Our gait laboratory studies how a powered leg can help people with an above-knee amputation on stairs and when standing up. We need a right-side above-knee prosthesis that works mostly passively and adds power when it is wanted.

1. Wearer: up to 100 kg, with about 6 kg of residual limb in the socket. Proof load 2,065 N down through the socket.
2. The knee bends to at least 105 degrees and can resist a bending moment of 120 N m.
3. Power gives at least 20 N m of help with the knee at a right angle, and moves the knee at 350 degrees a second or more.
4. If power fails, the leg still bears weight and can still be straightened. An attendant can stop the drive at once.
5. Fit: knee centre 495 mm above the floor, a size 26 foot. It uses our clinic's standard parts: pyramids on a dome of 25 mm radius, 30 mm pylon tube, and four M6 on a 36 mm square under the socket. Alignment of at least 6 degrees each way, at socket and foot.
6. Mass at most 4.5 kg with battery. Knee and shank at most 105 mm wide, loose leads aside.
7. It records load and fore-aft moment in the shank, the knee's angle and the ground ahead.
8. Use: indoors, dry, half-hour sessions on one charge.
9. Ten a year, at no more than 12,000 euros each for parts and making.
10. We run a prototype workshop for metal, plastics, composites and electronics. Outside suppliers offer casting, forging, moulding, sheet work, printing, springs, heat treatment and coatings.

# The design

The hard figure is 120 N m at the knee. Swinging a shank or helping someone rise takes a fraction of that, so holding and helping are separate jobs. A motor strong enough to hold would be carried about unused for most of each stride. I give the holding to a hydraulic damper, which needs no power for it, and add a modest motor. The ankle stays passive: a second drive would eat into both the 4.5 kg and the 12,000 euros, and nothing in the brief asks for push there.

**Keeping the damper off dead centre**

A single knee axis is the simplest choice. Put the damper's upper pin 19 mm behind it and 8.5 mm above, and its foot 225 mm below and 11 mm behind, and pin, axis and foot line up at about 111 degrees. At 90 degrees the lever is only about 8.3 mm, so a 10 kN damper holds 83 N m. That fails.

A four-bar knee does better. The front links are 42 mm long and the rear link 51 mm, on lower pivots 38 mm apart. The damper's lever is then about 16 mm when straight, 24 at 15 degrees of flexion, 15 at 60, 12 at 90 and 7 at 120. With the knee straight, the two links' lines cross about 48 mm above the knee shaft, 6 to 12 mm behind the line from ankle to socket. The wearer's weight therefore presses the knee straight, against a toe on the knee head that lands on the rear link. At 120 degrees the socket meets the rear link's flank.

**One rod for oil and screw**

The damper has two pistons on one rod with a fixed divider between them, so both oil chambers change by the same volume. Bore 28 and rod 14 leave 462 mm²; at 22 MPa that is 10.2 kN, or about 120 N m at 90 degrees. A relief valve opens at 25 MPa, which limits the push on the rod to 11.5 kN.

A ball screw beside the damper would push 26 mm off its axis: 2,289 N × 26 mm = 60 N m of bending on the rod's guides. I make the piston rod hollow and run the screw up inside it. The motor could stand in line below, but with its encoder it is 73 mm long. Between frame and foot I need 83 mm for a connector and a load cell, and a motor there leaves less than half of that. So it stands behind the damper's foot and drives through a belt.

The motor is 30 mm across, 200 W, 20.5 mN m per ampere. Pulleys of 22 and 60 teeth and a 3 mm lead move the rod 0.175 mm per motor radian. At 23 A for a second and 85% efficiency, the rod gets 23 × 0.0205 × 0.85 / 0.00017507 = 2,289 N; at a steady 4.6 A, 457 N. That is 55 N m at 15 degrees, 27 at 90 and 16 at 120. The screw is rated at 2,800 N dynamic and its bearing at 6,100 N static, and neither carries the damper's 10 kN. Rod speed is 170 mm/s, so at the longest lever, 24 mm, the knee still turns at 400 degrees a second.

Each direction of oil flow has its own needle, moved by a small gear motor through an M3 thread that locks itself. The needle's land is hardly wider than its seat, so full pressure pushes it with only 21 N, against 38 N steady from the motor. A sprung reservoir takes up 0.5 cm³ each way as 18.5 cm³ of oil warms. An extension spring under the lower piston helps to straighten the unpowered leg; seal and screw drag is an estimated 65 N against the spring's 85 N at its weakest.

**Carrying the weight**

Ten a year does not pay for casting patterns or dies, so the frame, links, divider, connector and tube clamp are cut from 7075 bar and plate. The frame is a channel open to the rear, 56 mm wide: the damper goes in from behind, and a cutter reaches every inside face. Its walls are 7 mm at the pivots and 3 mm between.

The knee head and the socket adapter are 17-4PH stainless, bought already aged. If the pyramid's 13 mm square root took all of 120 N m, it would see 120,000 / (13³/6) = 328 MPa. Aluminium would yield at twice that load; this steel does not. The axles, the trunnions and the rear link's upper pins are 42CrMo4, and the knee shaft is hardened 100Cr6. All pivots run in PTFE-lined bronze bushes.

Below the frame come a connector, the load cell, a short 30 mm tube and a clamp on the foot's pyramid. The M24 joints are tightened to 100 N m, about 21 kN at a friction factor of 0.2. On a 35 mm face that keeps them shut to about 130 N m of bending. That is only 8% above 120 N m, and the friction is assumed, so the clamping force has to be measured on a sample joint. The foot is a bought carbon spring foot for 100 kg, which costs less than developing one.

The socket is printed in PA12 to the limb, which saves a mould for each wearer. Its floor is 20 mm thick, with a 5 mm aluminium anchor let in, so four M6 screws clamp 15 mm of nylon between anchor and adapter. Guards and holders are printed too.

**Boards, leads and a dead battery**

Two boards lie one above the other on the frame's outer side. Stacked, the outer one would stand some 12 mm further out, over the other's parts, and take up all of the 105 mm allowed. The battery is 22.2 V, 0.9 Ah, on the frame's front. Drive and valves have a fuse each, and the tethered stop switch cuts only the drive. If supply is lost, a supercapacitor lets the controller shut the flexion valve and open the extension valve.

The damper rocks about 3 degrees, so the motor's wires and ribbon loop freely behind the shank. The camera's lead crosses the knee's inner side with slack. The camera and load cell have plugs that fit no other socket on the main board. With like plugs the two valve motors could be swapped, and the knee could then fold under the wearer. Before release the flexion valve's motor must therefore get the board's only seven-way plug and socket, with one pole left empty, and the extension valve's a six-way pair. The model doesn't have these yet, only a six-core lead to each.

**Putting it together**

The damper is built as one unit, filled with oil under vacuum, slid in from behind and hung on two trunnions. Rear link, front axle, knee head and front links follow, then base plate, guards, boards and battery, then pylon, foot and socket. With the battery off, the two front oil plugs are reached through holes in the frame.

**Against the brief**

- Proof load 2,065 N: to be tested.
- Flexion: met, 120 degrees.
- Resisting 120 N m: met by calculation from straight to 90 degrees, where 121 N m leaves hardly any margin; missed beyond. At 22 MPa it is about 99 N m at 105 degrees; at 120 the relief valve caps it at 80. Before any leg is released, the bore must grow to 31 mm: 601 mm² × 22 MPa × 9.7 mm = 128 N m at 105 degrees, as deep as the brief asks. Barrels, divider, reservoir, tie rods and perhaps the frame grow with it, and push rod, pins, links, axles and trunnions must be worked out afresh for the 15 kN at which the relief valve then opens.
- Help at a right angle: met by calculation, 27 N m for about a second. Steady help is a fifth of that, so the laboratory must still say how long the 20 N m has to last. The motor cannot lift the wearer, nor hold the 6 kg limb up for long in a deep bend; the shut flexion valve does the holding.
- Speed: met by calculation, 400 degrees a second.
- Power loss and stop: provided for, to be tested.
- Knee height, foot size and standard parts: met, with the knee shaft at 495 mm, a size 26 foot, 25 mm domes, 30 mm tube and four M6 on a 36 mm square. Alignment: met, 7 degrees each way.
- Mass: estimated at 3.7 kg; the steel head and thick socket floor may bring it to 4.0. To be weighed.
- Width: met, about 94 mm from angle sensor to board plugs.
- Recording: strain gauges measure load and fore-aft moment; the angle sensor reads the head's turn on the front links, from which the knee's angle is calculated. The camera looks level and 26 degrees outward, so its lens must be shown to take in the ground ahead. The model names no memory for the data yet; one must be chosen and tested.
- Indoors and dry: met; the boards are uncovered and would not stand rain.
- Half an hour on a charge: 20 Wh allows 40 W on average. To be tested.
- Cost: not costed; parts and making must be priced against the 12,000 euros before release. The passive ankle, bought foot, printed socket and absence of tooling serve it.

Each valve's direction must be tried before the leg is worn. The model doesn't have the 31 mm bore yet: it still shows 28 mm and the parts sized for it.

design.py (build123d, millimetres) builds the pieces and their assembly, and ends with product, the parts list, where each made piece names the folder of its shop programs. Its other words: bodies: what moves as one, the first standing still; joins: how the copies of a body hold; joints: a tree, each at 0 in the pose drawn; holds_by: the pair that keeps a setting, or hand, or load; stops: copies that meet at the end of a range; loops: pins that close a linkage; couples: gears, screws, belts and cables; springs: their two ends; cables: drawn only; order: each copy with the way it comes from, and how far; show: about six seconds of the product at work; stands: false if it is held, hung or bolted down; in_place: wound, tied or threaded where it sits; carries: the load of its use; yearly: how many are made in a year; spec: the ratings, loads, sizes and flows of such a product; drives: what moves each axis; tools: tool points with their payload; unit: two parts of one bought reducer or screw. Part 1 of 4:

FILE: design.py
"""Hybrid passive-active above-knee prosthesis, right side: socket, four-bar knee with a motor-driven hydraulic damper, load cell and spring foot.
x points forward, y to the wearer's left, z up; the pylon stands on x = y = 0."""

from bisect import bisect
from collections import namedtuple
from itertools import accumulate
from math import acos, asin, atan2, copysign, cos, degrees, dist, hypot, pi, radians, sin, sqrt, tan

from build123d import *


# ---------------------------------------------------------------- four-bar linkage, as (x, height) with the knee straight
KNEE = (9, 495)  # knee shaft, top of the front links
FRONT_PIVOT = (13, 453)
REAR_PIN = (-9.5, 488.5)
REAR_PIVOT = (-22, 439)
ROD_PIN = (-10, 503.5)
TRUNNION = (-2, 270)  # lower pivot of the damper
FLEXION = 120  # thigh against shank
SHAFT_D, PIN_D, PLAY = 10, 8, 0.04
PILOT_PLAY, PRESS = 0.02, 0.03  # of a pin or spigot that centres; of a pin that is pressed in
OVERSIZE = 0.04  # of bushes, before they are pressed in
LEAD_IN, REAM_ROOM = 0.4, 0.6
BUSH_WALL, BUSH_FLANGE = 1, 1

# ---------------------------------------------------------------- frame; heights are above the floor
FRAME_Z, FRAME_TOP = 245, 463
FRAME_FRONT, FRAME_REAR, FRAME_HEEL, WING_REAR = 24, -30, -37, -53
WING_Z = (267, 321)
FRAME_HALF, FRAME_EDGE_R, FRAME_INSIDE_R = 28, 3, 8.5
FRAME_OUTLINE = [(FRAME_HEEL, FRAME_Z), (FRAME_FRONT, FRAME_Z), (FRAME_FRONT, FRAME_TOP, 6), (7, FRAME_TOP, 20), (FRAME_REAR, 448, 8),
                 (FRAME_REAR, WING_Z[1], FRAME_INSIDE_R), (WING_REAR, WING_Z[1], 2), (WING_REAR, WING_Z[0], 2), (FRAME_HEEL, WING_Z[0], FRAME_INSIDE_R)]
CHANNEL_FLOOR, CHANNEL_HALF, POCKET_HALF, POCKET_Z, POCKET_R = 20, 21, 25, (274, 438), 9
WINDOW_X, WINDOW_Z, WINDOW_R = (-15, 7), [(294, 321), (354, 416)], 9
GUARD_X, GUARD_FRONT, GUARD_R, GUARD_WALL = -38.5, -46, 17, 2
GUARD_SCREWS = [(-49.5, 273 + 21 * k) for k in range(3)]
BELT_GUARD_R, BELT_GUARD_Z, BELT_GUARD_FLOOR, BELT_GUARD_SCREW_Y = 11, (-9, 13), -0.5, 17  # heights are above the base plate
COVER_HOLES = [(-12, 284), (12, 284)]  # (y, height): spare threads for a cosmetic cover
FILL_HOLE_D = 12  # reaches a fill plug once the battery is off
BASE_T, BASE_R = 10, 4
BASE_SCREWS = [(x, side * 24) for x in (-31, 17) for side in (-1, 1)]
BASE_DOWELS = [(-17, side * 24.5) for side in (-1, 1)]
DOWEL_D, DOWEL_L = 3, 10
TRUNNION_FLANGE_D, TRUNNION_FLANGE_T, TRUNNION_L, TRUNNION_SCREW_X = 22, 2, 15, 7.5
AXLE_HEAD_D, AXLE_HEAD_T, AXLE_TAIL, CLIP_GROOVE_D, CLIP_T = 11, 1, 2.2, 6, 0.7

# ---------------------------------------------------------------- knee head and links
PYRAMID_X = 16  # the socket's axis
DOME_R, DOME_Z = 25, 490  # standard prosthetic pyramid and dome; the next heights are above the dome's centre
PYRAMID_Z, PYRAMID_ROOT, PYRAMID_ANGLE, PYRAMID_D = (23, 34), 13, 14, 21
CAP_R, CAP_Z, CAP_EDGE_R, CAP_BLEND_R = 20.5, 502, 5, 2
CHEEK_HALF, BOSS_HALF, BOSS_R, REAR_LUG_R, ROD_LUG_R = 13.5, 22, 9.5, 8.5, 7
SLOT_HALF, SLOT_FLOOR = 5.2, -0.5
TOE_PAD, TOE_RELIEF, TOE_T, TOE_ROOT_R, TOE_TIP_R = (11, 18), 1, (3.5, 16.5), 3.2, 1  # extension stop: its pad's ends down the rear link; thickness at tip and root
REAR_PIN_HEAD, REAR_PIN_SEAT, REAR_PIN_THREAD, REAR_PIN_SOCKET = (10, 1.5), 3.5, (6, 0.75), (4, 3)
LINK_Y, LINK_T, LINK_R, LINK_EDGE_R, LINK_BOSS, LINK_SOCKET, LINK_HOLE = 29, 8, 9.5, 1.5, 6.5, 5, 6.2
KNEE_BUSH_L, PIN_BUSH_L, ROD_PIN_L = 10, 8, 26
THRUST_D, THRUST_T = 18, 0.45
SHAFT_END_D, SHAFT_FLAT, SHAFT_FLAT_L = 6, 0.8, 8
WAIST_D, WAIST_HALF = 8, 8  # lets the push rod pass the front axle
HUB_R, HUB_HALF, HUB_WEB, ARM_Y, ARM_R, ARM_BOSS_Y, FORK_R = 7.7, 19.9, 6, 14, 9, 22, 5
ROD_WAY = 12  # a groove across the hub, in which the push rod stands clear
ENCODER_SCREWS = (14, 21)  # down the inner link from the knee shaft

# ---------------------------------------------------------------- damper and screw drive; heights are above the trunnions
BORE, ROD_D, BARREL_D, BARREL_LEAD, STROKE = 28, 14, 33, 0.5, 33
OVERTRAVEL = (1, 1.5)  # that the pistons have left when the knee is on its extension and its flexion stop
BLOCK_X, BLOCK_Y, BLOCK_R = 18.5, 19.9, 4
TIE_RODS = [(x, y) for x in (-10.5, 10.5) for y in (-16.5, 16.5)]
TIE_ROD_L, TIE_ROD_Z = 159, 0.5  # class 8.8, tightened to 2.7 kN each
BLOCK_HALF, SHELF_T, SHELF_R, LIP_D = 8, 4, 15.5, 16
BEARING_BORE, BEARING_D, BEARING_HALF, SHOULDER_D = 6, 19, 6, 11.5  # ZKLN0619, a double-row bearing for ball screws
SEAT_FLANGE, SPIGOT, SEAT_BORE, SPRING_PLAY = 1.5, 2, 16, 0.3
SCREW_D, SCREW_LEAD, SCREW_Z, SCREW_COLLAR = 10, 3, (-23.5, 68), 3
NUT_D, NUT_L, NUT_FLATS, NOSE_D, NOSE_L = 19.5, 20, (17, 6), 16, 5
LOWER_PISTON_Z, LOWER_PISTON_L, ROD_BORE, ROD_BORE_L = 70, 9, 10.5, 38
COLLAR_D, COLLAR_L, COLLAR_FLATS = 20.6, 4, 19  # under the lower piston: centres the spring and takes a spanner
UPPER_PISTON_L, STUD_D, STUD_L, STUD_PILOT, PISTON_FLOOR = 16, 10, 12, (10.5, 3), 3
SPANNER_X, SPANNER_HOLE = 9.5, (3, 4)
PISTON_D, ROD_HOLE = 27.7, 14.2  # only wear bands and glide seals touch the bores and the rod
PISTON_SEAL_Z, PISTON_GROOVE, BAND_Z, BAND_GROOVE = 2, (23.1, 2.2), 5.5, (24.9, 2.5)  # from a piston's wet face
ROD_SEAL_Z, ROD_GROOVE = -4.5, (18.9, 2.2)  # from the divider's middle
GLIDE_T, GLIDE_CORD, RING_PLAY, BAND_SPLIT = 0.9, 1.8, 0.1, 1.5  # a glide seal is a PTFE ring on an O-ring; all O-rings are NBR of 70 Shore A
BARREL_SEAL_Z, BARREL_GROOVE = 1.5, (30.6, 2)  # O-ring 30.5 x 1.5
BUMPER_D, BUMPER_BORE, BUMPER_T, BUMPER_POCKET, BUMPER_SQUEEZE = 20, 12, 3, 1, 0.2
CAP_T, VENT_D, VENT_X, VENT_Z = 5, 2, 12.1, 6
EYE_R, EYE_HALF, DOG_D, DOG_L, ROD_THREAD_L = 7, 5, 8.5, 5, 8.5
SPRING_D, SPRING_WIRE, SPRING_COILS, SPRING_FREE = 26, 2.3, 7, 88.5  # 85 N with the knee straight, against some 65 N of drag in seals and screw drive
MOTOR_X, MOTOR_D, MOTOR_L, MOTOR_PILOT, MOTOR_PCD, MOTOR_SHAFT, MOTOR_ENCODER = -36, 30, 64, 16, 22, 5, (16, 9)
BELT_SLACK, MOTOR_SLOT_W = 0.4, 3.2  # the motor's travel each way, and the slots of its screws (ISO 273, fine)
SMALL_TEETH, LARGE_TEETH, BELT_PITCH, BELT_W, BELT_Z, BELT_T = 22, 60, 2, 6, -14, 0.7
PULLEY_Z = (-18.5, -9.5)

# ---------------------------------------------------------------- divider and its valves; heights are above its middle
DIVIDER_REAR, DIVIDER_Y, DIVIDER_HALF, BARREL_SEAT = -33, 22, 8, 8.5
VALVE_X, VALVE_Y, PORT_X, PORT_D, PASSAGE_D, PASSAGE_Z, INLET_D, INLET_PAST, GALLERY_Z = -25, 10.5, -6, 3.2, 2.8, 4.7, 4.2, 3, -0.2
EXPANDER_D, EXPANDER_L, EXPANDER_SWELL = 5, 4.5, 0.1
ORIFICE_D, TAPER_PLAY, NEEDLE_SEAT_Z, BALL_SEAT_Z = 3, 0.01, 2.2, -2.5
NEEDLE_D, TAPER_ANGLE, TAPER_L, NEEDLE_TIP, LAND_END, NEEDLE_L, TAIL_D, TAIL_FLATS, NEEDLE_LIFT = 3.2, 2, 1, 1, 14.6, 22.1, 5.6, 4.6, 2.2
TAIL_THREAD_L, VALVE_SCREW_L = 5.5, 7
NEEDLE_SEAL_Z, NEEDLE_GROOVE = 7, (1.6, 1.3)  # O-ring 1.5 x 1
BALL_D, BALL_LIFT, BALL_SPRING_D, BALL_SPRING_WIRE, BALL_SPRING_COILS, BALL_SPRING_FREE = 4, 1, 3.5, 0.25, 6, 6.5
PLUG_D, PLUG_WELL_D, PLUG_WELL, PLUG_SEAL_T, PLUG_HEAD_D, PLUG_HEAD_T, PLUG_L, PLUG_STEM_D, PLUG_SLOT = 6, 11, 3.5, 1, 10, 2.5, 7.5, 2.4, (1.5, 1.2)
RELIEF_X, RELIEF_D, RELIEF_L, RELIEF_OUTLET = 11.3, 4.75, 9, 1.5
RESERVOIR_D, RESERVOIR_FLOOR, RESERVOIR_PISTON_L, RESERVOIR_POCKET = 12, 0.5, 7, (7.4, 4)
RESERVOIR_SEAL_Z, RESERVOIR_GROOVE = 2, (9.5, 2)  # O-ring 9 x 1.5
RESERVOIR_SPRING_D, RESERVOIR_SPRING_WIRE, RESERVOIR_SPRING_COILS, RESERVOIR_SPRING_FREE = 7, 0.8, 10, 29  # 1 to 2.3 bar
BRACKET_H, BRACKET_FLOOR, BRACKET_SLOT, BRACKET_SCREW_Y, VALVE_SCREW_X, VALVE_MOTOR_L = 12, 2, (13, 4.7), 18.8, 4.5, 32

# ---------------------------------------------------------------- adapters and pylon
RECEIVER_Z, RECEIVER_SEAT_R, SET_SCREW_Z = 19.5, 13.2, 29.5  # standard pyramid receiver, four M8 set screws
RECEIVER_BORE, RECEIVER_FLARE = 30, (23.5, 27.5)  # it widens behind the seat, for 7 degrees of alignment each way
ADAPTER_D, ADAPTER_CHAMFER, ADAPTER_PLATE, ADAPTER_PLATE_R, ADAPTER_Z, SOCKET_SPIGOT = 41, 4, 48, 6, (32, 37), 1.5
ADAPTER_SCALLOP = (17, 2)  # radius and depth, in each edge of the plate between its screws
ADAPTER_SCREWS = [(x, y) for x in (-18, 18) for y in (-18, 18)]  # standard four-hole pattern, M6 on a 36 square
STACK_THREAD, STACK_PITCH, STACK_BORE, LOCK_PIN = 24, 1.5, 16, (5, 20)
CONNECTOR_D, CONNECTOR_L, CONNECTOR_STUD, CONNECTOR_GROOVE_Z, SPANNER_Z, LOCK_Z = 35, 32, 9.5, -14, -7.5, -24
CELL_STUD, CELL_HEX, CELL_HEX_D, CELL_COLUMN_D, CELL_FLANGE_D, CELL_STEP, CELL_ROOT_R, GAUGE_FLAT = 13, 35, 38.5, 30, 36, 17, 1.5, (1, 13)
CELL_BORE = 23  # thins the wall behind the gauges
CELL_SPIGOT_D, CELL_SPIGOT_L, CELL_SPIGOT_HOLE = 25.8, 28, 20  # bonded into the pylon tube, and solid at its root
TUBE_D, TUBE_WALL, TUBE_L, TUBE_SEAT_D, TUBE_LEAD = 30, 2, 30, 30.1, 1.2  # standard 30 mm pylon tube
ANKLE_Z = 77.5  # centre of the foot's dome; the clamp's heights are above it
CLAMP_BULB, CLAMP_NECK_D, CLAMP_NECK_Z, CLAMP_BAND_D, CLAMP_BAND_Z, CLAMP_FLOOR = (21.5, 30), 35.5, 45, 38, (59, 72), 44.5
CLAMP_LUG_X, CLAMP_LUG_Y, CLAMP_SCREW_Y, CLAMP_SLIT, CLAMP_SLIT_Z = (-8, 10), -24.5, -19.5, 2, 47

# ---------------------------------------------------------------- socket; rows are height, rear, front and half width, from the middle of its base
SOCKET_Z = DOME_Z + ADAPTER_Z[1]
SOCKET_ROWS = [(0, -30, 29, 30), (4, -33, 35, 34), (12, -36, 42, 39), (28, -39, 48, 43), (75, -48, 55, 51), (123, -57, 63, 59), (173, -66, 68, 66), (223, -74, 71, 72), (256, -78, 72, 75)]
SOCKET_WALL, SOCKET_FLOOR, SOCKET_FULLNESS = 4, 20, 2.25
BRIM = [(-90, 251), (-30, 246), (30, 230), (90, 222)]  # (y, height): high on the hip, low on the inner side
CLIP_PADS, PAD_LIFT, PAD_SIZE = [((136, -190), (133, -202)), ((38, -270), (26, -270))], 1.2, (12, 12, 3.5)  # flats for cable clips, each between two (height, turn)
LAND_AT, LAND_TILT, LAND_SIZE = (-35.35, 9.4), 22.3, (7, 26, 6)  # the flat that meets the rear link at full flexion
ANCHOR_SIDE, ANCHOR_R, ANCHOR_T, ANCHOR_SCREW_L = 52, 8, 5, 25
ANCHOR_RELIEF_R, ANCHOR_RELIEF_H = 1.5, 3.5  # rounds the root of the anchor's recess
VALVE_AT, VALVE_TURN, VALVE_D, VALVE_HOLE = (-2, -53.5, 78), -102, 29, 22
HOLDER_AT, HOLDER_TURN, HOLDER_SIZE, HOLDER_WALL = (71, -25, 185), -26, (53, 90, 12), 2.5
HOLDER_SCREW, HOLDER_EARS, SPACER_L = (0, 26), [(-21, -50), (21, -50)], 6
CAMERA_BOARD, CAMERA_BOARD_HOLES, CAMERA_Y = (51, 88), [(x, y) for x in (-21.5, 21.5) for y in (-40, 40)], 19

# ---------------------------------------------------------------- foot; rows are x, y from, y to, z from, z to, fullness above and below, height of the widest line
FOOT_ROWS = [(-70, -7, 3, 12, 24, 2, 2, 17), (-68.5, -16, 11, 5, 37, 2.2, 2.4, 17), (-65, -23, 17, 1.5, 58, 2.3, 3, 17), (-58, -31, 24, -0.2, 94, 2.5, 3.6, 17),
             (-45, -36, 29, -1, 114, 2.8, 4.4, 17), (-15, -38, 32, -1, 126, 3.2, 4.4, 18), (15, -39, 32, 2, 119, 3.1, 4.4, 18), (32, -40, 33, 2, 106, 2.8, 4.4, 18),
             (46, -42, 33, 1.5, 91, 2.5, 4.4, 17), (61, -44, 34, 0.8, 76, 2.3, 4.4, 16), (82, -47, 37, -0.2, 59, 2.2, 4.4, 14), (104, -49, 40, -1, 46, 2.2, 4.4, 13),
             (125, -49, 41, -1, 37, 2.4, 4.4, 13), (147, -46, 40, 1, 30, 2.7, 3.5, 13), (158, -37, 37, 3, 25, 2.8, 3, 14), (168, -20, 32, 6, 20, 2.6, 2.6, 14), (174, -2, 26, 10, 17, 2, 2, 14)]
FOOT_ROOM = [(-61, -10, 6, 14, 34, 2, 2, 22), (-58, -21, 15, 9, 56, 2.4, 3, 20), (-50, -28, 22, 7, 84, 2.8, 4, 20), (-15, -33, 27, 7, 108, 3.4, 4, 20), (15, -34, 27, 7, 104, 3.2, 4, 20),
             (46, -37, 28, 7, 81, 2.6, 4, 18), (82, -41, 31, 6, 52, 2.2, 4, 15), (110, -42, 34, 6, 37, 2.2, 4, 14), (140, -37, 32, 6, 23, 2.6, 4, 14)]
FOOT_TOP, FOOT_TOP_SLOPE, FOOT_RIM, FOOT_MOUTH = 90, 2.5, 8, (-5, 68, 48)
FOOT_WINDOWS = {-1: [(-48, 75, 13), (32, 80, 22), (77, 40, 20), (69, 19, 11), (-49, 18, 15), (-56, 42, 40)], 1: [(-38, 72, 12), (22, 76, 18), (40, 18, 12), (-42, 18, 14)]}
TOES = [(185, 23, 16.5, 12), (183, 4, 14, 9.5), (178, -11.5, 12.5, 9), (170, -25, 11.5, 8.5), (159, -36.5, 10.5, 8)]  # tip x, y, z and radius
TAPE, TAPE_T = [(112, 3), (112, 22), (126, 46), (158, 46), (158, 26.5), (147, 22), (147, 3)], 0.5
FOOT_SPRING_W, FOOT_PLATE_Z = 38, (76, 86)
FOOT_RING_AT, FOOT_RING_R, FOOT_CLAMP = (2, 48), (24, 28), (14, 3)  # the control ring, and the bar that holds it up against the plate
HEEL_PIN_AT, HEEL_PIN_D = (-44, 15), 5

# ---------------------------------------------------------------- electrics; (x, height) on the frame's outer side
VOLTS, PEAK_AMPS = 22.2, 12  # the most that the drive takes from the battery
BOARD_T, STANDOFF_L = 1.6, 6
MAIN_BOARD, MAIN_AT, MAIN_HOLES = (49, 104), (-2.5, 388), [(x, y) for x in (-20.5, 20.5) for y in (-48, 39)]
DRIVE_BOARD, DRIVE_AT, DRIVE_NOTCH, DRIVE_HOLES = (61, 65), (-10.5, 294.5), (11, 16), [(x, y) for x in (-26.5, 26.5) for y in (-9.5, 20.5)]
MAIN_PLUGS = {"battery": (18.5, -37), "drive": (-18.5, -30), "CAN": (-10, -48), "load cell": (-21.7, -18.5), "stop": (-21.5, -10.5), "knee": (-21.5, -4.4), "camera": (-21.5, 3),
              "extension": (-21.5, 12.2), "flexion": (-21.5, 22.7), "inertial": (-21.5, 31.9)}  # from the board's middle
DRIVE_PLUGS = {"supply": (-9.5, 16.5), "phases": (3.8, 9.6), "ribbon": (-11, 8), "CAN": (-21.5, 28.5)}
CAMERA_PLUGS = {"main": (-11, 40.5), "lens": (2, 40.5)}
IMU_SIZE, IMU_AT, IMU_SCREWS = (22, 20, 2), (-32, 411), [(8, -6), (8, 6)]
STOP_SIZE, STOP_AT, STOP_SCREWS = (22, 14, 9), (-4, 344), [(-15, 0), (15, 0)]  # on the inner side
PACK, PACK_Z, PACK_WALL, PACK_EAR, PACK_SCREW_Z = (21, 50, 65), 380, 2, (2.5, 12, 10), 40
CLIP_AT, CLIP_SIZE, CLIP_BORE = (-21, 423), (10, 10, 7), 5  # holds the leads that cross the knee, on the inner side
BATTERY_PLUG, BATTERY_PLUG_AT = (11, 7, 26), (42, 16, 324)
WRAP_AT, WRAP_SIZE, WRAP_T = (-51, -41, 229), (15, 6.5, 19), 0.4  # tape round the motor's wires; room inside, and length
RESERVE_SIZE, RESERVE_AT = (17, 39, 3.8), (2, 8)  # under the main board, from its middle
PACK_PAD = 2  # foam between the cells and the frame

# ---------------------------------------------------------------- sizes that follow from the others
FRONT_LINK_L, REAR_LINK_L, DAMPER_L = dist(KNEE, FRONT_PIVOT), dist(REAR_PIN, REAR_PIVOT), dist(ROD_PIN, TRUNNION)
SHAFT_HALF, SHAFT_END = LINK_Y - LINK_BOSS + KNEE_BUSH_L - 0.2, LINK_Y + LINK_T + 0.1
FRONT_AXLE_HALF = LINK_Y + LINK_SOCKET
LOWER_BARREL_Z = BLOCK_HALF + SEAT_FLANGE
DIVIDER_Z, DIVIDER_FACE = LOWER_PISTON_Z + LOWER_PISTON_L + OVERTRAVEL[0] + DIVIDER_HALF, DIVIDER_HALF + BARREL_SEAT
LOWER_BARREL_L = DIVIDER_Z - DIVIDER_HALF - LOWER_BARREL_Z
UPPER_PISTON_Z = DIVIDER_Z + DIVIDER_HALF + OVERTRAVEL[1] + STROKE
BUMPER_Z = UPPER_PISTON_Z + UPPER_PISTON_L - BUMPER_SQUEEZE
CYLINDER_CAP_Z = BUMPER_Z + BUMPER_T - BUMPER_POCKET + SPIGOT
UPPER_BARREL_L = CYLINDER_CAP_Z - DIVIDER_Z - DIVIDER_HALF
PISTON_ROD_L = UPPER_PISTON_Z - LOWER_PISTON_Z
PUSH_ROD_L = round(DAMPER_L - UPPER_PISTON_Z - PISTON_FLOOR, 1)
SPRING_FITTED = LOWER_PISTON_Z - LOWER_BARREL_Z
BALL_Z = BALL_SEAT_Z - sqrt(BALL_D**2 - ORIFICE_D**2) / 2
PLUG_X, PLUG_Z = BLOCK_X - PLUG_WELL + PLUG_SEAL_T, -DIVIDER_FACE - PLUG_SEAL_T  # of the two plugs in front, and the two under the balls
PLUG_REACH = round(BALL_Z - PLUG_Z - BALL_D / 2 - BALL_LIFT, 1)
BALL_SPRING_FITTED = round(BALL_Z - PLUG_Z - PLUG_L - sqrt((BALL_D / 2) ** 2 - (BALL_SPRING_D / 2 - BALL_SPRING_WIRE) ** 2), 1)
VALVE_MOTOR_Z = DIVIDER_FACE + BRACKET_H
RESERVOIR_TRAVEL = (DIVIDER_FACE - RESERVOIR_FLOOR - RESERVOIR_PISTON_L) / 2  # each way
RESERVOIR_Z = RESERVOIR_FLOOR + RESERVOIR_TRAVEL
RESERVOIR_SPRING_Z = RESERVOIR_Z + RESERVOIR_PISTON_L - RESERVOIR_POCKET[1]
RESERVOIR_SPRING_FITTED = VALVE_MOTOR_Z - BRACKET_FLOOR - RESERVOIR_SPRING_Z
CONNECTOR_Z = FRAME_Z - BASE_T
CELL_Z = CONNECTOR_Z - CONNECTOR_L
BOARD_Y = FRAME_HALF + STANDOFF_L
MOTOR_SCREWS = [(MOTOR_X + MOTOR_PCD / 2 * cos(radians(a)), MOTOR_PCD / 2 * sin(radians(a))) for a in range(45, 360, 90)]
STANDOFFS = [(at[0] + x, at[1] + y) for at, holes in ((MAIN_AT, MAIN_HOLES), (DRIVE_AT, DRIVE_HOLES)) for x, y in holes]

X, Y, Z = Vector(1, 0, 0), Vector(0, 1, 0), Vector(0, 0, 1)
SIDES = (-1, 1)  # outer, inner
FOOTED = (Align.CENTER, Align.CENTER, Align.MIN)
PITCH = {1.6: 0.35, 2: 0.4, 2.5: 0.45, 3: 0.5, 4: 0.7, 5: 0.8, 6: 1, 8: 1.25}


# ================================================================ modelling helpers
class Drilling(namedtuple("Drilling", "kind at along d depth lead fine", defaults=(0, None))):
    """A hole from its mouth. kind: drill, flat (flat floor), ream, seat (bored, flat floor), tap (blind) or nut (tapped through); lead: its chamfer; fine: a fine pitch."""

    @property
    def pitch(self):
        return self.fine or PITCH[self.d]

    @property
    def core(self):
        return round(20 * (self.d - self.pitch)) / 20

    @property
    def core_depth(self):
        return self.depth + 2.5 * self.pitch


def drill(holes):
    for h in holes:
        with Locations(Plane(h.at, z_dir=h.along)):
            Cylinder(h.d / 2, h.depth, align=FOOTED, mode=Mode.SUBTRACT)
            if h.kind == "tap":
                Cylinder(h.core / 2, h.core_depth, align=FOOTED, mode=Mode.SUBTRACT)
            if h.kind == "ream":
                Cylinder(h.d / 2 - 0.1, h.depth + REAM_ROOM, align=FOOTED, mode=Mode.SUBTRACT)
            if h.lead:
                Cone(h.d / 2 + h.lead, h.d / 2, h.lead, align=FOOTED, mode=Mode.SUBTRACT)


def threads(holes):
    """The tapped holes among these, for the parts list."""
    return [thread(False, h.d, h.pitch, h.at, Vector(h.at) + Vector(h.along) * h.depth) for h in holes if h.kind in ("tap", "nut")]


def thread(male, d, pitch, start, end):
    ends = [[0, 0, p] if isinstance(p, (int, float)) else list(p) for p in (start, end)]
    return {"male": male, "d": d, "pitch": pitch, "from": ends[0], "to": ends[1]}


def polygon(corners, plane=Plane.XY):
    """A sketch through corners (u, v) or (u, v, corner radius)."""
    with BuildSketch(plane) as sketch:
        Polygon(*[c[:2] for c in corners], align=None)
        for u, v, radius in (c for c in corners if len(c) > 2):
            fillet(sketch.vertices().sort_by_distance((u, v))[0], radius)
    return sketch.sketch


def half_section(points):
    """A sketch for a revolve about z, through (radius, z); (radius, z, R) is reached by an arc, which turns right if R is positive."""
    with BuildSketch(Plane.XZ) as sketch:
        with BuildLine():
            for a, b in zip(points, points[1:] + points[:1]):
                RadiusArc(a[:2], b[:2], b[2]) if len(b) > 2 else Line(a[:2], b[:2])
        make_face()
    return sketch.sketch


def hull(discs, plane=Plane.XY):
    """A sketch round discs (u, v, radius), listed anticlockwise, with straight flanks between them."""
    flanks = []
    for (u, v, r), (p, q, s) in zip(discs, discs[1:] + discs[:1]):
        out = atan2(q - v, p - u) - acos((r - s) / hypot(p - u, q - v))
        flanks += [(u + r * cos(out), v + r * sin(out)), (p + s * cos(out), q + s * sin(out))]
    with BuildSketch(plane) as sketch:
        Polygon(*flanks, align=None)
        for u, v, r in discs:
            with Locations((u, v)):
                Circle(r)
    return sketch.sketch


def shaft(*steps, start=LEAD_IN, end=LEAD_IN):
    """Outline of a turned piece, from steps (diameter, from z, to z) that rise in z, with a chamfer at each end."""
    points = [p for d, low, high in steps for p in ((d / 2, low), (d / 2, high))]
    (r0, z0), (r1, z1) = points[0], points[-1]
    return ([(r0 - start, z0), (r0, z0 + start)] if start else points[:1]) + points[1:-1] + ([(r1, z1 - end), (r1 - end, z1)] if end else points[-1:])


def solid_section(outline):
    return half_section([(0, outline[0][1]), *outline, (0, outline[-1][1])])


def groove(size, z, beyond):
    """Cuts a groove of size (diameter, width) upward from z; it is open toward the diameter beyond."""
    d, width = size
    revolve(half_section([(d / 2, z), (beyond / 2, z), (beyond / 2, z + width), (d / 2, z + width)]), Axis.Z, mode=Mode.SUBTRACT)


def flats(across, low, high):
    """Cuts two flats for a spanner, to each side along y."""
    with Locations(*[(0, side * across, low) for side in SIDES]):
        Box(2 * across, across, high - low, align=FOOTED, mode=Mode.SUBTRACT)


def skin_section(x, y0, y1, z0, z1, above, below, mid):
    """A full oval across x: a fullness of 2 is an ellipse, 4 nearly square."""
    y, half, edges = (y0 + y1) / 2, (y1 - y0) / 2, []
    for high, fullness in ((z1 - mid, above), (z0 - mid, below)):
        fine = [Vector(x, y + half * copysign(abs(cos(t)) ** (2 / fullness), cos(t)), mid + high * round(sin(t), 9) ** (2 / fullness)) for t in (k * pi / 400 for k in range(401))]
        run = [0, *accumulate((b - a).length for a, b in zip(fine, fine[1:]))]
        spots = [(bisect(run, s := run[-1] * k / 12) - 1, s) for k in range(1, 12)]
        points = [fine[0], *(fine[i] + (fine[i + 1] - fine[i]) * ((s - run[i]) / (run[i + 1] - run[i])) for i, s in spots), fine[-1]]
        edges.append(Edge.make_spline(points, [Z * copysign(run[-1] / 12, way * high) for way in (1, -1)], parameters=list(range(13)), scale=False))
    return Wire(edges)


def skin(rows, plane=Plane.XY, count=30):
    """A smooth solid along the plane's x, lofted through evenly spaced sections that follow the rows without overshooting them."""
    steps = [hypot(b[0] - a[0], max(abs(v - u) for u, v in zip(a[1:5], b[1:5]))) for a, b in zip(rows, rows[1:])]
    rates = [[(v - u) / h for u, v in zip(a, b)] for a, b, h in zip(rows, rows[1:], steps)]
    slopes = [rates[0], *([2 * p * q / (p + q) if p * q > 0 else 0 for p, q in zip(a, b)] for a, b in zip(rates, rates[1:])), rates[-1]]
    sections = []
    for i in range(count):
        s, k = i * sum(steps) / (count - 1), 0
        while k < len(steps) - 1 and s > steps[k]:
            s, k = s - steps[k], k + 1
        t, h = s / steps[k], steps[k]
        row = [(1 + 2 * t) * (1 - t) ** 2 * a + t * (1 - t) ** 2 * h * p + t * t * (3 - 2 * t) * b + t * t * (t - 1) * h * q for a, b, p, q in zip(rows[k], rows[k + 1], slopes[k], slopes[k + 1])]
        sections.append(plane * skin_section(*row))
    return Solid.make_loft(sections)


def facing(origin, normal, x_dir=None):
    return Plane(origin=origin, x_dir=x_dir, z_dir=normal).location


def upright(origin, turn):
    """A plane with its y up, whose normal lies at that angle from +x."""
    return Plane(origin, (-sin(radians(turn)), cos(radians(turn)), 0), (cos(radians(turn)), sin(radians(turn)), 0))


def point(place, y=0, origin=(0, 0)):
    return Vector(place[0] - origin[0], y, place[1] - origin[1])


# ================================================================ linkage
def heading(a, b):
    return degrees(atan2(b[1] - a[1], b[0] - a[0]))


def linkage(flexion):
    """At this knee flexion: how far the front links have turned, backward being positive, and how far the damper's rod has gone in."""
    turned = lambda p: point(p, 0, KNEE).rotate(Axis.Y, -flexion)
    centre = point(REAR_PIVOT) - turned(REAR_PIN)
    span = dist(FRONT_PIVOT, (centre.X, centre.Z))
    front = heading(FRONT_PIVOT, (centre.X, centre.Z)) % 360 - degrees(acos((FRONT_LINK_L**2 + span**2 - REAR_LINK_L**2) / (2 * FRONT_LINK_L * span)))
    knee = point(FRONT_PIVOT) + Vector(cos(radians(front)), 0, sin(radians(front))) * FRONT_LINK_L
    return front - heading(FRONT_PIVOT, KNEE), DAMPER_L - (knee + turned(ROD_PIN) - point(TRUNNION)).length


def knee_angle(flexion):
    """The head's turn on the knee shaft; the front links' swing makes up the rest of the flexion."""
    return int(10 * (flexion - linkage(flexion)[0])) / 10


def stroke(flexion):
    return int(10 * linkage(flexion)[1]) / 10


# ================================================================ frame
def frame_side(y):
    """The frame's side view at y, in which v is the height above the floor."""
    return Plane((0, y, -FRAME_Z), X, -Y)


def frame_holes():
    on_side = lambda place, side: point(place, side * FRAME_HALF, (0, FRAME_Z))
    on_front = lambda y, z: (FRAME_FRONT, y, z - FRAME_Z)
    wall, thin, holes = FRAME_HALF - CHANNEL_HALF, FRAME_HALF - POCKET_HALF, []
    for side in SIDES:
        holes += [Drilling("ream", on_side(at, side), Y * -side, d, 2 * FRAME_HALF, LEAD_IN) for at, d in ((FRONT_PIVOT, SHAFT_D + 2 * BUSH_WALL), (REAR_PIVOT, PIN_D), (TRUNNION, PIN_D))]
        holes += [Drilling("nut", on_side((TRUNNION[0] + x * TRUNNION_SCREW_X, TRUNNION[1]), side), Y * -side, 3, wall) for x in SIDES]
        holes += [Drilling("drill", on_side(at, side), Y * -side, 2.9, thin) for at in GUARD_SCREWS]
    holes += [Drilling("nut", on_side(at, -1), Y, 2.5, thin) for at in STANDOFFS + [(IMU_AT[0] + x, IMU_AT[1] + y) for x, y in IMU_SCREWS]]
    holes += [Drilling("nut", on_side((STOP_AT[0] + x, STOP_AT[1] + y), 1), -Y, 2.5, thin) for x, y in STOP_SCREWS]
    holes += [Drilling("nut", on_front(y, z), -X, 3, FRAME_FRONT - CHANNEL_FLOOR) for y, z in COVER_HOLES + [(0, PACK_Z + side * PACK_SCREW_Z) for side in SIDES]]
    holes += [Drilling("drill", on_front(side * VALVE_Y, TRUNNION[1] + DIVIDER_Z), -X, FILL_HOLE_D, FRAME_FRONT - CHANNEL_FLOOR) for side in SIDES]
    holes += [Drilling("tap", (x, y, 0), Z, 4, 11.5) for x, y in BASE_SCREWS]
    return holes + [Drilling("ream", (x, y, 0), Z, DOWEL_D, DOWEL_L / 2) for x, y in BASE_DOWELS]


def make_frame():
    """The shank: a channel that is open to the rear, with thick walls at the pivots."""
    with BuildPart() as frame:
        extrude(polygon(FRAME_OUTLINE, frame_side(0)), FRAME_HALF, both=True)
        plan = [(WING_REAR, -FRAME_HALF), (FRAME_FRONT, -FRAME_HALF, FRAME_EDGE_R), (FRAME_FRONT, FRAME_HALF, FRAME_EDGE_R), (WING_REAR, FRAME_HALF)]
        extrude(polygon(plan), FRAME_TOP - FRAME_Z, mode=Mode.INTERSECT)
        with BuildSketch(Plane((CHANNEL_FLOOR, 0, -FRAME_Z), Y, X)):
            Rectangle(2 * CHANNEL_HALF, FRAME_TOP + 1, align=(Align.CENTER, Align.MIN))
            with Locations((0, sum(POCKET_Z) / 2)):
                RectangleRounded(2 * POCKET_HALF, POCKET_Z[1] - POCKET_Z[0], POCKET_R)
        extrude(amount=WING_REAR - CHANNEL_FLOOR, mode=Mode.SUBTRACT)
        with Locations((FRAME_HEEL, 0, 0)):
            Box(FRAME_HEEL - WING_REAR, 2 * POCKET_HALF, WING_Z[1] - FRAME_Z, align=(Align.MAX, Align.CENTER, Align.MIN), mode=Mode.SUBTRACT)
        with BuildSketch(frame_side(0)):
            for low, high in WINDOW_Z:
                with Locations((sum(WINDOW_X) / 2, (low + high) / 2)):
                    RectangleRounded(WINDOW_X[1] - WINDOW_X[0], high - low, WINDOW_R)
        extrude(amount=FRAME_HALF, both=True, mode=Mode.SUBTRACT)
        drill(frame_holes())
    return frame.part


def make_motor_guard():
    with BuildPart() as guard:
        with BuildSketch():
            with Locations((GUARD_X, 0)):
                Circle(GUARD_R + GUARD_WALL)
            with Locations((GUARD_FRONT, 0)):
                Rectangle(GUARD_FRONT - WING_REAR, 2 * POCKET_HALF, align=(Align.MAX, Align.CENTER))
                Rectangle(2 * POCKET_HALF, 2 * POCKET_HALF, align=(Align.MIN, Align.CENTER), mode=Mode.SUBTRACT)
            with Locations((GUARD_X, 0)):
                Circle(GUARD_R, mode=Mode.SUBTRACT)
        extrude(amount=WING_Z[1] - WING_Z[0])
        drill(Drilling("flat", point(at, side * POCKET_HALF, (0, WING_Z[0])), Y * -side, 3.5, 6) for at in GUARD_SCREWS for side in SIDES)
    return guard.part


def belt_guard_holes():
    return [Drilling("tap", (FRAME_HEEL, side * BELT_GUARD_SCREW_Y, -BASE_T / 2), X, 3, 6) for side in SIDES]


def make_belt_guard():
    """A cup round the motor's pulley, screwed to the base plate's rear face."""
    low, high = BELT_GUARD_Z
    with BuildPart() as guard:
        with BuildSketch(Plane.XY.offset(low)), Locations((FRAME_HEEL, 0)):
            Rectangle(GUARD_WALL, 2 * CHANNEL_HALF, align=(Align.MAX, Align.CENTER))
        extrude(amount=high - low)
        with BuildSketch(Plane.XY.offset(BELT_GUARD_FLOOR - GUARD_WALL)), Locations((FRAME_HEEL, 0)):
            Circle(BELT_GUARD_R + GUARD_WALL)
            Rectangle(2 * CHANNEL_HALF, 2 * CHANNEL_HALF, align=(Align.MAX, Align.CENTER), mode=Mode.INTERSECT)
        extrude(amount=high - BELT_GUARD_FLOOR + GUARD_WALL)
        with Locations((FRAME_HEEL, 0, BELT_GUARD_FLOOR)):
            Cylinder(BELT_GUARD_R, high - low, align=FOOTED, mode=Mode.SUBTRACT)
        drill(Drilling("drill", h.at, -X, 3.4, GUARD_WALL) for h in belt_guard_holes())
    return guard.part


def base_plate_holes():
    return [Drilling("nut", (0, 0, 0), -Z, STACK_THREAD, BASE_T, 0, STACK_PITCH),
            *[Drilling("drill", (x, y, 0), -Z, 4.5, BASE_T) for x, y in BASE_SCREWS],
            *[Drilling("ream", (x, y, 0), -Z, DOWEL_D, DOWEL_L / 2, 0.3) for x, y in BASE_DOWELS]]


LOCK_PIN_HOLE = Drilling("ream", (0, FRAME_HALF, -BASE_T / 2), -Y, *LOCK_PIN, 0.3)


def make_base_plate():
    with BuildPart() as plate:
        with BuildSketch(), Locations(((FRAME_HEEL + FRAME_FRONT) / 2, 0)):
            RectangleRounded(FRAME_FRONT - FRAME_HEEL, 2 * FRAME_HALF, BASE_R)
        extrude(amount=-BASE_T)
        drill([*base_plate_holes(), *belt_guard_holes(), LOCK_PIN_HOLE])
    return plate.part


TRUNNION_OUTLINE = shaft((PIN_D - PLAY, -TRUNNION_L, 0), (TRUNNION_FLANGE_D, 0, TRUNNION_FLANGE_T))


def trunnion_holes():
    return [Drilling("drill", (x * TRUNNION_SCREW_X, 0, TRUNNION_FLANGE_T), -Z, 3.4, TRUNNION_FLANGE_T) for x in SIDES]


def make_trunnion():
    with BuildPart() as pin:
        revolve(solid_section(TRUNNION_OUTLINE), Axis.Z)
        drill(trunnion_holes())
    return pin.part


REAR_AXLE_OUTLINE = shaft((AXLE_HEAD_D, -AXLE_HEAD_T, 0), (PIN_D - PLAY, 0, 2 * FRAME_HALF + AXLE_TAIL), start=0.3)
CLIP_GROOVE, CLIP_GROOVE_Z = (CLIP_GROOVE_D, CLIP_T + 0.05), 2 * FRAME_HALF + 0.1


def make_rear_axle():
    with BuildPart() as axle:
        revolve(solid_section(REAR_AXLE_OUTLINE), Axis.Z)
        groove(CLIP_GROOVE, CLIP_GROOVE_Z, PIN_D)
    return axle.part


# ================================================================ knee
def on_dome(radius):
    return radius, sqrt(DOME_R**2 - radius**2)


def pyramid():
    """The standard four-sided boss, about the centre of its dome."""
    low, high = PYRAMID_Z
    with BuildPart() as boss:
        for z in PYRAMID_Z:
            with BuildSketch(Plane.XY.offset(z)):
                side = PYRAMID_ROOT + 2 * (z - low) * tan(radians(PYRAMID_ANGLE))
                Rectangle(side, side)
        loft(ruled=True)
        Cylinder(PYRAMID_D / 2, high, align=FOOTED, mode=Mode.INTERSECT)
    return boss.part


def knee_head_holes():
    holes = [Drilling("ream", point(at, side * half, KNEE), Y * -side, d, 2 * half, LEAD_IN)
             for at, d, half in ((KNEE, SHAFT_D, BOSS_HALF), (ROD_PIN, PIN_D + 2 * BUSH_WALL, CHEEK_HALF)) for side in SIDES]
    for side in SIDES:
        mouth = point(REAR_PIN, side * CHEEK_HALF, KNEE)
        holes += [Drilling("nut", mouth, Y * -side, REAR_PIN_THREAD[0], CHEEK_HALF - SLOT_HALF, 0, REAR_PIN_THREAD[1]), Drilling("seat", mouth, Y * -side, PIN_D, REAR_PIN_SEAT, 0.3)]
    return holes + [Drilling("nut", (SLOT_FLOOR - KNEE[0], 0, 0), X, 5, KNEE[0] - SLOT_FLOOR - SHAFT_D / 4)]


def toe_plane():
    """About the rear pin, with x down the rear link's front edge."""
    edge = heading(REAR_PIN, REAR_PIVOT) - degrees(asin((ARM_R - HUB_R) / REAR_LINK_L))
    return Plane(point(REAR_PIN, 0, KNEE), X.rotate(Axis.Y, -edge), -Y)


def boss_and_toe():
    """The knee shaft's boss in side view, with the toe that lands on the front edges of the rear link when the knee is straight."""
    boss, (heel, tip) = toe_plane().to_local_coords(Vector()), TOE_PAD
    with BuildSketch(toe_plane()) as outline:
        Polygon((boss.X, ARM_R + TOE_RELIEF), (heel - 4, ARM_R + TOE_RELIEF), (heel, ARM_R), (tip, ARM_R), (tip, ARM_R + TOE_T[0]), (boss.X, ARM_R + TOE_T[1]), align=None)
        with Locations((boss.X, boss.Y)):
            Circle(BOSS_R)
        fillet(outline.vertices().filter_by_position(Axis.X, boss.X, 0), TOE_ROOT_R)
        fillet(outline.vertices().group_by(Axis.X)[-1], TOE_TIP_R)
    return outline.sketch


def make_knee_head():
    """Knee cap, dome, pyramid and extension stop in one, with two cheeks for the rear link and the push rod that also brace the toe."""
    x, dome, cap = PYRAMID_X - KNEE[0], DOME_Z - KNEE[1], CAP_Z - KNEE[1]
    with BuildPart() as head:
        with BuildSketch(Plane.XZ.shift_origin((x, 0, 0))) as section:
            with Locations((0, cap)):
                Circle(CAP_R)
            with Locations((0, dome)):
                Circle(DOME_R, mode=Mode.INTERSECT)
            with Locations((0, dome + PYRAMID_Z[0])):
                Rectangle(DOME_R, 2 * DOME_R, align=(Align.MIN, Align.MAX), mode=Mode.INTERSECT)
            fillet(section.vertices().sort_by(Axis.X)[-1], CAP_EDGE_R)
        revolve(axis=Axis((x, 0, 0), Z))
        extrude(boss_and_toe(), BOSS_HALF, both=True)
        fillet(head.edges(Select.NEW).sort_by_distance((x, 0, cap - CAP_R))[0], CAP_BLEND_R)
        with Locations((x, 0, dome)):
            add(pyramid())
        lugs = [(at[0] - KNEE[0], at[1] - KNEE[1], r) for at, r in ((KNEE, SHAFT_D / 2), (ROD_PIN, ROD_LUG_R), (REAR_PIN, REAR_LUG_R))]
        toe = toe_plane().from_local_coords((TOE_PAD[1] - TOE_TIP_R, ARM_R + TOE_TIP_R))
        extrude(hull([*lugs, (toe.X, toe.Z, TOE_TIP_R)], Plane.XZ), CHEEK_HALF, both=True)
        with Locations((SLOT_FLOOR - KNEE[0], 0, 0)):
            Box(DOME_R, 2 * SLOT_HALF, 3 * DOME_R, align=(Align.MAX, Align.CENTER, Align.CENTER), mode=Mode.SUBTRACT)
        drill(knee_head_holes())
    return head.part


def front_link_holes(encoder=False):
    return [Drilling("seat", (0, 0, -LINK_BOSS), Z, SHAFT_D + 2 * BUSH_WALL, KNEE_BUSH_L, LEAD_IN),
            Drilling("seat", (FRONT_LINK_L, 0, 0), Z, round(SHAFT_D - PLAY - PRESS, 2), LINK_SOCKET, 0.3),
            Drilling("drill", (0, 0, LINK_T), -Z, LINK_HOLE, LINK_T),
            Drilling("drill", (FRONT_LINK_L, 0, LINK_T), -Z, 4.5, LINK_T, 2.25),
            *[Drilling("nut", (x, 0, LINK_T), -Z, 2.5, LINK_T) for x in ENCODER_SCREWS if encoder]]


def make_front_link(encoder=False):
    """Its lower socket is bored to suit the front axle, which is pressed in."""
    with BuildPart() as link:
        with BuildSketch(), Locations((FRONT_LINK_L / 2, 0)):
            SlotCenterToCenter(FRONT_LINK_L, 2 * LINK_R)
        extrude(amount=LINK_T)
        fillet(link.edges().group_by(Axis.Z)[-1], LINK_EDGE_R)
        with BuildSketch():
            Circle(LINK_R)
        extrude(amount=-LINK_BOSS)
        drill(front_link_holes(encoder))
    return link.part


def make_encoder_link():
    """The front link of the inner side, which carries the knee's angle sensor."""
    return make_front_link(encoder=True)


def rear_link_holes():
    return [Drilling("ream", (x, 0, side * half), Z * -side, PIN_D + 2 * BUSH_WALL, 2 * half, LEAD_IN) for x, half in ((0, HUB_HALF), (REAR_LINK_L, ARM_BOSS_Y)) for side in SIDES]


def make_rear_link():
    """A fork: the hub lies in the frame, and the push rod passes between the arms. The knee head's toe lands on their front edges, and at full flexion the socket's base on the hub's rear flank."""
    with BuildPart() as link:
        extrude(hull([(0, 0, HUB_R), (REAR_LINK_L, 0, ARM_R)]), HUB_HALF, both=True)
        with Locations((REAR_LINK_L, 0, 0)):
            Cylinder(ARM_R, 2 * ARM_BOSS_Y)
        end = REAR_LINK_L + ARM_R + 1
        extrude(polygon([(HUB_WEB, -ARM_Y, FORK_R), (end, -ARM_Y), (end, ARM_Y), (HUB_WEB, ARM_Y, FORK_R)], Plane.XZ), ARM_R, both=True, mode=Mode.SUBTRACT)
        with Locations((0, HUB_WEB, 0)):
            Box(3 * HUB_R, HUB_R, ROD_WAY, align=(Align.CENTER, Align.MIN, Align.CENTER), mode=Mode.SUBTRACT)
        drill(rear_link_holes())
    return link.part


REAR_PIN_Y = ARM_BOSS_Y + 0.1
REAR_PIN_SHOULDER, REAR_PIN_TIP = CHEEK_HALF - REAR_PIN_SEAT - REAR_PIN_Y, SLOT_HALF + 0.2 - REAR_PIN_Y
REAR_PIN_OUTLINE = [*shaft((REAR_PIN_THREAD[0], REAR_PIN_TIP, REAR_PIN_SHOULDER), start=0.5, end=0), *shaft((PIN_D - PILOT_PLAY, REAR_PIN_SHOULDER, 0), (REAR_PIN_HEAD[0], 0, REAR_PIN_HEAD[1]), start=0.2)]
REAR_PIN_RELIEF = (4.9, 1.2)
REAR_PIN_PILOT = Drilling("flat", (0, 0, REAR_PIN_HEAD[1]), -Z, REAR_PIN_SOCKET[0] + 0.1, REAR_PIN_SOCKET[1] + 1)

def make_rear_pin():
    with BuildPart() as pin:
        revolve(solid_section(REAR_PIN_OUTLINE), Axis.Z)
        groove(REAR_PIN_RELIEF, REAR_PIN_SHOULDER - REAR_PIN_RELIEF[1], PIN_D)
        drill([REAR_PIN_PILOT])
        with BuildSketch(Plane.XY.offset(REAR_PIN_HEAD[1])):
            RegularPolygon(REAR_PIN_SOCKET[0] / 2, 6, major_radius=False)
        extrude(amount=-REAR_PIN_SOCKET[1], mode=Mode.SUBTRACT)
    return pin.part


def end_threads(half):
    return [Drilling("tap", (0, 0, side * half), Z * -side, 4, 10.5) for side in SIDES]


KNEE_SHAFT_OUTLINE = [*shaft((SHAFT_END_D, -SHAFT_END, -SHAFT_HALF), start=0.2, end=0), *shaft((SHAFT_D - PLAY, -SHAFT_HALF, SHAFT_HALF)), *shaft((SHAFT_END_D, SHAFT_HALF, SHAFT_END), start=0, end=0.2)]


def make_knee_shaft():
    with BuildPart() as knee_shaft:
        revolve(solid_section(KNEE_SHAFT_OUTLINE), Axis.Z)
        with Locations((SHAFT_FLAT - SHAFT_D / 2, 0, 0)):
            Box(SHAFT_D, SHAFT_D, SHAFT_FLAT_L, align=(Align.MAX, Align.CENTER, Align.CENTER), mode=Mode.SUBTRACT)
        drill(end_threads(SHAFT_END))
    return knee_shaft.part


WAIST_TAPER = 3
FRONT_AXLE_OUTLINE = shaft((SHAFT_D - PLAY, -FRONT_AXLE_HALF, -WAIST_HALF - WAIST_TAPER), (WAIST_D, -WAIST_HALF, WAIST_HALF), (SHAFT_D - PLAY, WAIST_HALF + WAIST_TAPER, FRONT_AXLE_HALF),
                           start=0.3, end=0.3)


def make_front_axle():
    with BuildPart() as axle:
        revolve(solid_section(FRONT_AXLE_OUTLINE), Axis.Z)
        drill(end_threads(FRONT_AXLE_HALF))
    return axle.part


# ================================================================ damper
def tie_rod_holes(top, depth, kind="drill"):
    return [Drilling(kind, (x, y, top), -Z, 4.2 if kind == "drill" else 4, depth) for x, y in TIE_RODS]


def block_plan(z):
    with BuildSketch(Plane.XY.offset(z)) as plan:
        RectangleRounded(2 * BLOCK_X, 2 * BLOCK_Y, BLOCK_R)
    return plan.sketch


def bearing_block_holes():
    return [Drilling("seat", (0, 0, BLOCK_HALF), -Z, BEARING_D, BLOCK_HALF + BEARING_HALF, LEAD_IN),
            Drilling("drill", (0, 0, BLOCK_HALF), -Z, LIP_D, 2 * BLOCK_HALF),
            *tie_rod_holes(BLOCK_HALF, 9.5, "tap"),
            *[Drilling("seat", (0, side * BLOCK_Y, 0), Y * -side, PIN_D + 2 * BUSH_WALL, 8, LEAD_IN) for side in SIDES]]


def make_bearing_block():
    """Foot of the damper: holds the screw's bearing, the trunnion bushes and, on a slotted shelf, the motor."""
    with BuildPart() as block:
        extrude(block_plan(-BLOCK_HALF), 2 * BLOCK_HALF)
        with BuildSketch(Plane.XY.offset(-BLOCK_HALF)):
            with Locations((MOTOR_X / 2, 0)):
                SlotCenterToCenter(-MOTOR_X, 2 * SHELF_R)
            with Locations((MOTOR_X, 0)):
                SlotCenterToCenter(2 * BELT_SLACK, MOTOR_PILOT + 0.1, mode=Mode.SUBTRACT)
            with Locations(*MOTOR_SCREWS):
                SlotCenterToCenter(2 * BELT_SLACK, MOTOR_SLOT_W, mode=Mode.SUBTRACT)
        extrude(amount=SHELF_T)
        drill(bearing_block_holes())
    return block.part


SPRING_SEAT_OUTLINE = shaft((BEARING_D - PLAY, BEARING_HALF - BLOCK_HALF, 0), (BARREL_D, 0, SEAT_FLANGE), (BORE - PLAY, SEAT_FLANGE, SEAT_FLANGE + SPIGOT), start=0.3, end=0.3)
SPRING_POCKET = Drilling("seat", (0, 0, SEAT_FLANGE + SPIGOT), -Z, SPRING_D + SPRING_PLAY, SPIGOT)


def make_spring_seat():
    """Clamps the bearing's outer ring and centres the lower barrel; its pocket keeps the extension spring off the barrel's bore."""
    with BuildPart() as seat:
        revolve(solid_section(SPRING_SEAT_OUTLINE), Axis.Z)
        Hole(SEAT_BORE / 2)
        drill([SPRING_POCKET])
    return seat.part


def barrel_outline(length):
    return shaft((BARREL_D - PLAY, 0, length))


def barrel(length, holes=()):
    """A honed tube; its sealed end, at z = 0, stands in the divider."""
    with BuildPart() as tube:
        revolve(solid_section(barrel_outline(length)), Axis.Z)
        groove(BARREL_GROOVE, BARREL_SEAL_Z, BARREL_D)
        drill([Drilling("seat", (0, 0, 0), Z, BORE, length, BARREL_LEAD), Drilling("seat", (0, 0, length), -Z, BORE, length, BARREL_LEAD), *holes])
    return tube.part


def lower_barrel_holes():
    return [Drilling("drill", (BARREL_D / 2, 0, LOWER_BARREL_L - VENT_Z), -X, VENT_D, 4)]


def make_lower_barrel():
    """It goes over the piston sealed end first, so that no seal passes its vent."""
    return barrel(LOWER_BARREL_L, lower_barrel_holes())


def make_upper_barrel():
    return barrel(UPPER_BARREL_L)


def divider_holes():
    """The upper chamber's port and the flexion needle lie at -y, the lower chamber's port and the extension needle at +y.
    Oil leaves a chamber past its needle into the gallery, which is always at the reservoir's low pressure, and enters the other chamber past a ball."""
    face, well, core = DIVIDER_FACE, BLOCK_X - PLUG_WELL, PLUG_D - PITCH[PLUG_D]
    holes = [Drilling("ream", (0, 0, DIVIDER_HALF), -Z, ROD_HOLE, 2 * DIVIDER_HALF, LEAD_IN), *tie_rod_holes(face, 2 * face),
             Drilling("ream", (RELIEF_X, 0, DIVIDER_HALF), -Z, RELIEF_D, RELIEF_L), Drilling("drill", (RELIEF_X, 0, -DIVIDER_HALF), Z, RELIEF_OUTLET, 2 * DIVIDER_HALF - RELIEF_L),
             Drilling("seat", (VALVE_X, 0, face), -Z, RESERVOIR_D, face - RESERVOIR_FLOOR, LEAD_IN),
             Drilling("flat", (VALVE_X, DIVIDER_Y - EXPANDER_L, GALLERY_Z), -Y, PASSAGE_D, DIVIDER_Y - EXPANDER_L + VALVE_Y), *expander_holes()]
    for side in SIDES:
        y, plugged = side * VALVE_Y, DIVIDER_REAR + EXPANDER_L
        holes += [Drilling("seat", (0, 0, side * face), Z * -side, BARREL_D, BARREL_SEAT, LEAD_IN),
                  Drilling("flat", (PORT_X, y, -side * DIVIDER_HALF), Z * side, PORT_D, DIVIDER_HALF + PASSAGE_Z + PORT_D / 2),
                  Drilling("flat", (plugged, y, PASSAGE_Z), X, INLET_D, VALVE_X + INLET_PAST - plugged),
                  *[Drilling("flat", (plugged, y, level * PASSAGE_Z), X, PASSAGE_D, PORT_X - plugged) for level in SIDES],
                  Drilling("flat", (VALVE_X, y, -face), Z, core, face + BALL_SEAT_Z),
                  Drilling("tap", (VALVE_X, y, -face), Z, PLUG_D, PLUG_L + 0.5),
                  Drilling("flat", (BLOCK_X, y, 0), -X, PLUG_WELL_D, PLUG_WELL),
                  Drilling("tap", (well, y, 0), -X, PLUG_D, PLUG_L + 0.5),
                  Drilling("flat", (well - PLUG_L, y, 0), -X, PASSAGE_D, well - PLUG_L - PORT_X),
                  Drilling("tap", (VALVE_X, side * BRACKET_SCREW_Y, face), -Z, 3, 9)]
    return holes


def expander_holes():
    """The mouths of the cross drillings, which expander plugs close."""
    rear = [((DIVIDER_REAR, side * VALVE_Y, level * PASSAGE_Z), X) for side in SIDES for level in SIDES]
    return [Drilling("flat", at, along, EXPANDER_D, EXPANDER_L) for at, along in (*rear, ((VALVE_X, DIVIDER_Y, GALLERY_Z), -Y))]


def needle_bores():
    """The orifice, and in line with it the bore of the needle's land; the step between them is the seat."""
    return [Drilling("ream", (VALVE_X, side * VALVE_Y, DIVIDER_FACE), -Z, d, DIVIDER_FACE - z, lead) for d, z, lead in ((ORIFICE_D, BALL_SEAT_Z, 0), (NEEDLE_D, NEEDLE_SEAT_Z, LEAD_IN)) for side in SIDES]


def make_divider():
    """The fixed wall between the two oil chambers, with the valves and the reservoir in its rear.
    The damper is evacuated through one front plug and filled through the other, needles open, until no air is left and the reservoir's piston stands at half its travel: 18.5 cm3.
    The reservoir then takes up 0.5 cm3 each way, for warming by 40 K or for what the seals lose; its level is read with a pin through the bracket's vent."""
    with BuildPart() as divider:
        with BuildSketch(), Locations(((DIVIDER_REAR + BLOCK_X) / 2, 0)):
            RectangleRounded(BLOCK_X - DIVIDER_REAR, 2 * DIVIDER_Y, BLOCK_R)
        extrude(amount=DIVIDER_FACE, both=True)
        drill(divider_holes() + needle_bores())
        groove(ROD_GROOVE, ROD_SEAL_Z - ROD_GROOVE[1] / 2, ROD_D - 1)
    return divider.part


def cylinder_cap_holes():
    floor = BUMPER_POCKET - SPIGOT
    return [Drilling("seat", (0, 0, -SPIGOT), Z, BUMPER_D + 0.2, BUMPER_POCKET), Drilling("ream", (0, 0, floor), Z, SHAFT_D + 2 * BUSH_WALL, CAP_T - floor, LEAD_IN),
            Drilling("drill", (VENT_X, 0, -SPIGOT), Z, VENT_D, CAP_T + SPIGOT), *tie_rod_holes(CAP_T, CAP_T)]


def make_cylinder_cap():
    with BuildPart() as cap:
        extrude(block_plan(0), CAP_T)
        with BuildSketch():
            Circle((BORE - PLAY) / 2)
        extrude(amount=-SPIGOT)
        drill(cylinder_cap_holes())
    return cap.part


def make_bumper():
    """Cushions the last degree of extension; the knee head's toe then takes the load."""
    return make_ring(BUMPER_BORE, BUMPER_D, BUMPER_T)


PISTON_ROD_OUTLINE = [*shaft((COLLAR_D, -COLLAR_L, 0), end=0), *shaft((PISTON_D, 0, LOWER_PISTON_L), start=0.3), *shaft((ROD_D - PLAY, LOWER_PISTON_L, PISTON_ROD_L), start=0)]
UPPER_GROOVES = [(PISTON_GROOVE, PISTON_SEAL_Z), (BAND_GROOVE, BAND_Z)]
LOWER_GROOVES = [(size, LOWER_PISTON_L - z - size[1]) for size, z in UPPER_GROOVES]


def piston_rod_holes():
    return [Drilling("tap", (0, 0, -COLLAR_L), Z, NOSE_D, NOSE_L + 1.5, 0, 1), Drilling("drill", (0, 0, -COLLAR_L), Z, ROD_BORE, ROD_BORE_L),
            Drilling("tap", (0, 0, PISTON_ROD_L), -Z, STUD_D, STUD_L + 1.5, 0, 1), Drilling("seat", (0, 0, PISTON_ROD_L), -Z, STUD_PILOT[0], STUD_PILOT[1] + 0.5, 0.3)]


def make_piston_rod():
    """The lower piston and the rod through the divider in one; hollow, so that the ball screw can run up into it.
    A spanner on its collar holds it while ball nut, upper piston and push rod are tightened, before the lower barrel goes on."""
    with BuildPart() as rod:
        revolve(solid_section(PISTON_ROD_OUTLINE), Axis.Z)
        for size, z in LOWER_GROOVES:
            groove(size, z, BORE)
        flats(COLLAR_FLATS, -COLLAR_L, 0)
        drill(piston_rod_holes())
    return rod.part


UPPER_PISTON_OUTLINE = [*shaft((STUD_D, -STUD_L, -STUD_PILOT[1]), (STUD_PILOT[0] - PILOT_PLAY, -STUD_PILOT[1], 0), start=0.7, end=0), *shaft((PISTON_D, 0, UPPER_PISTON_L))]
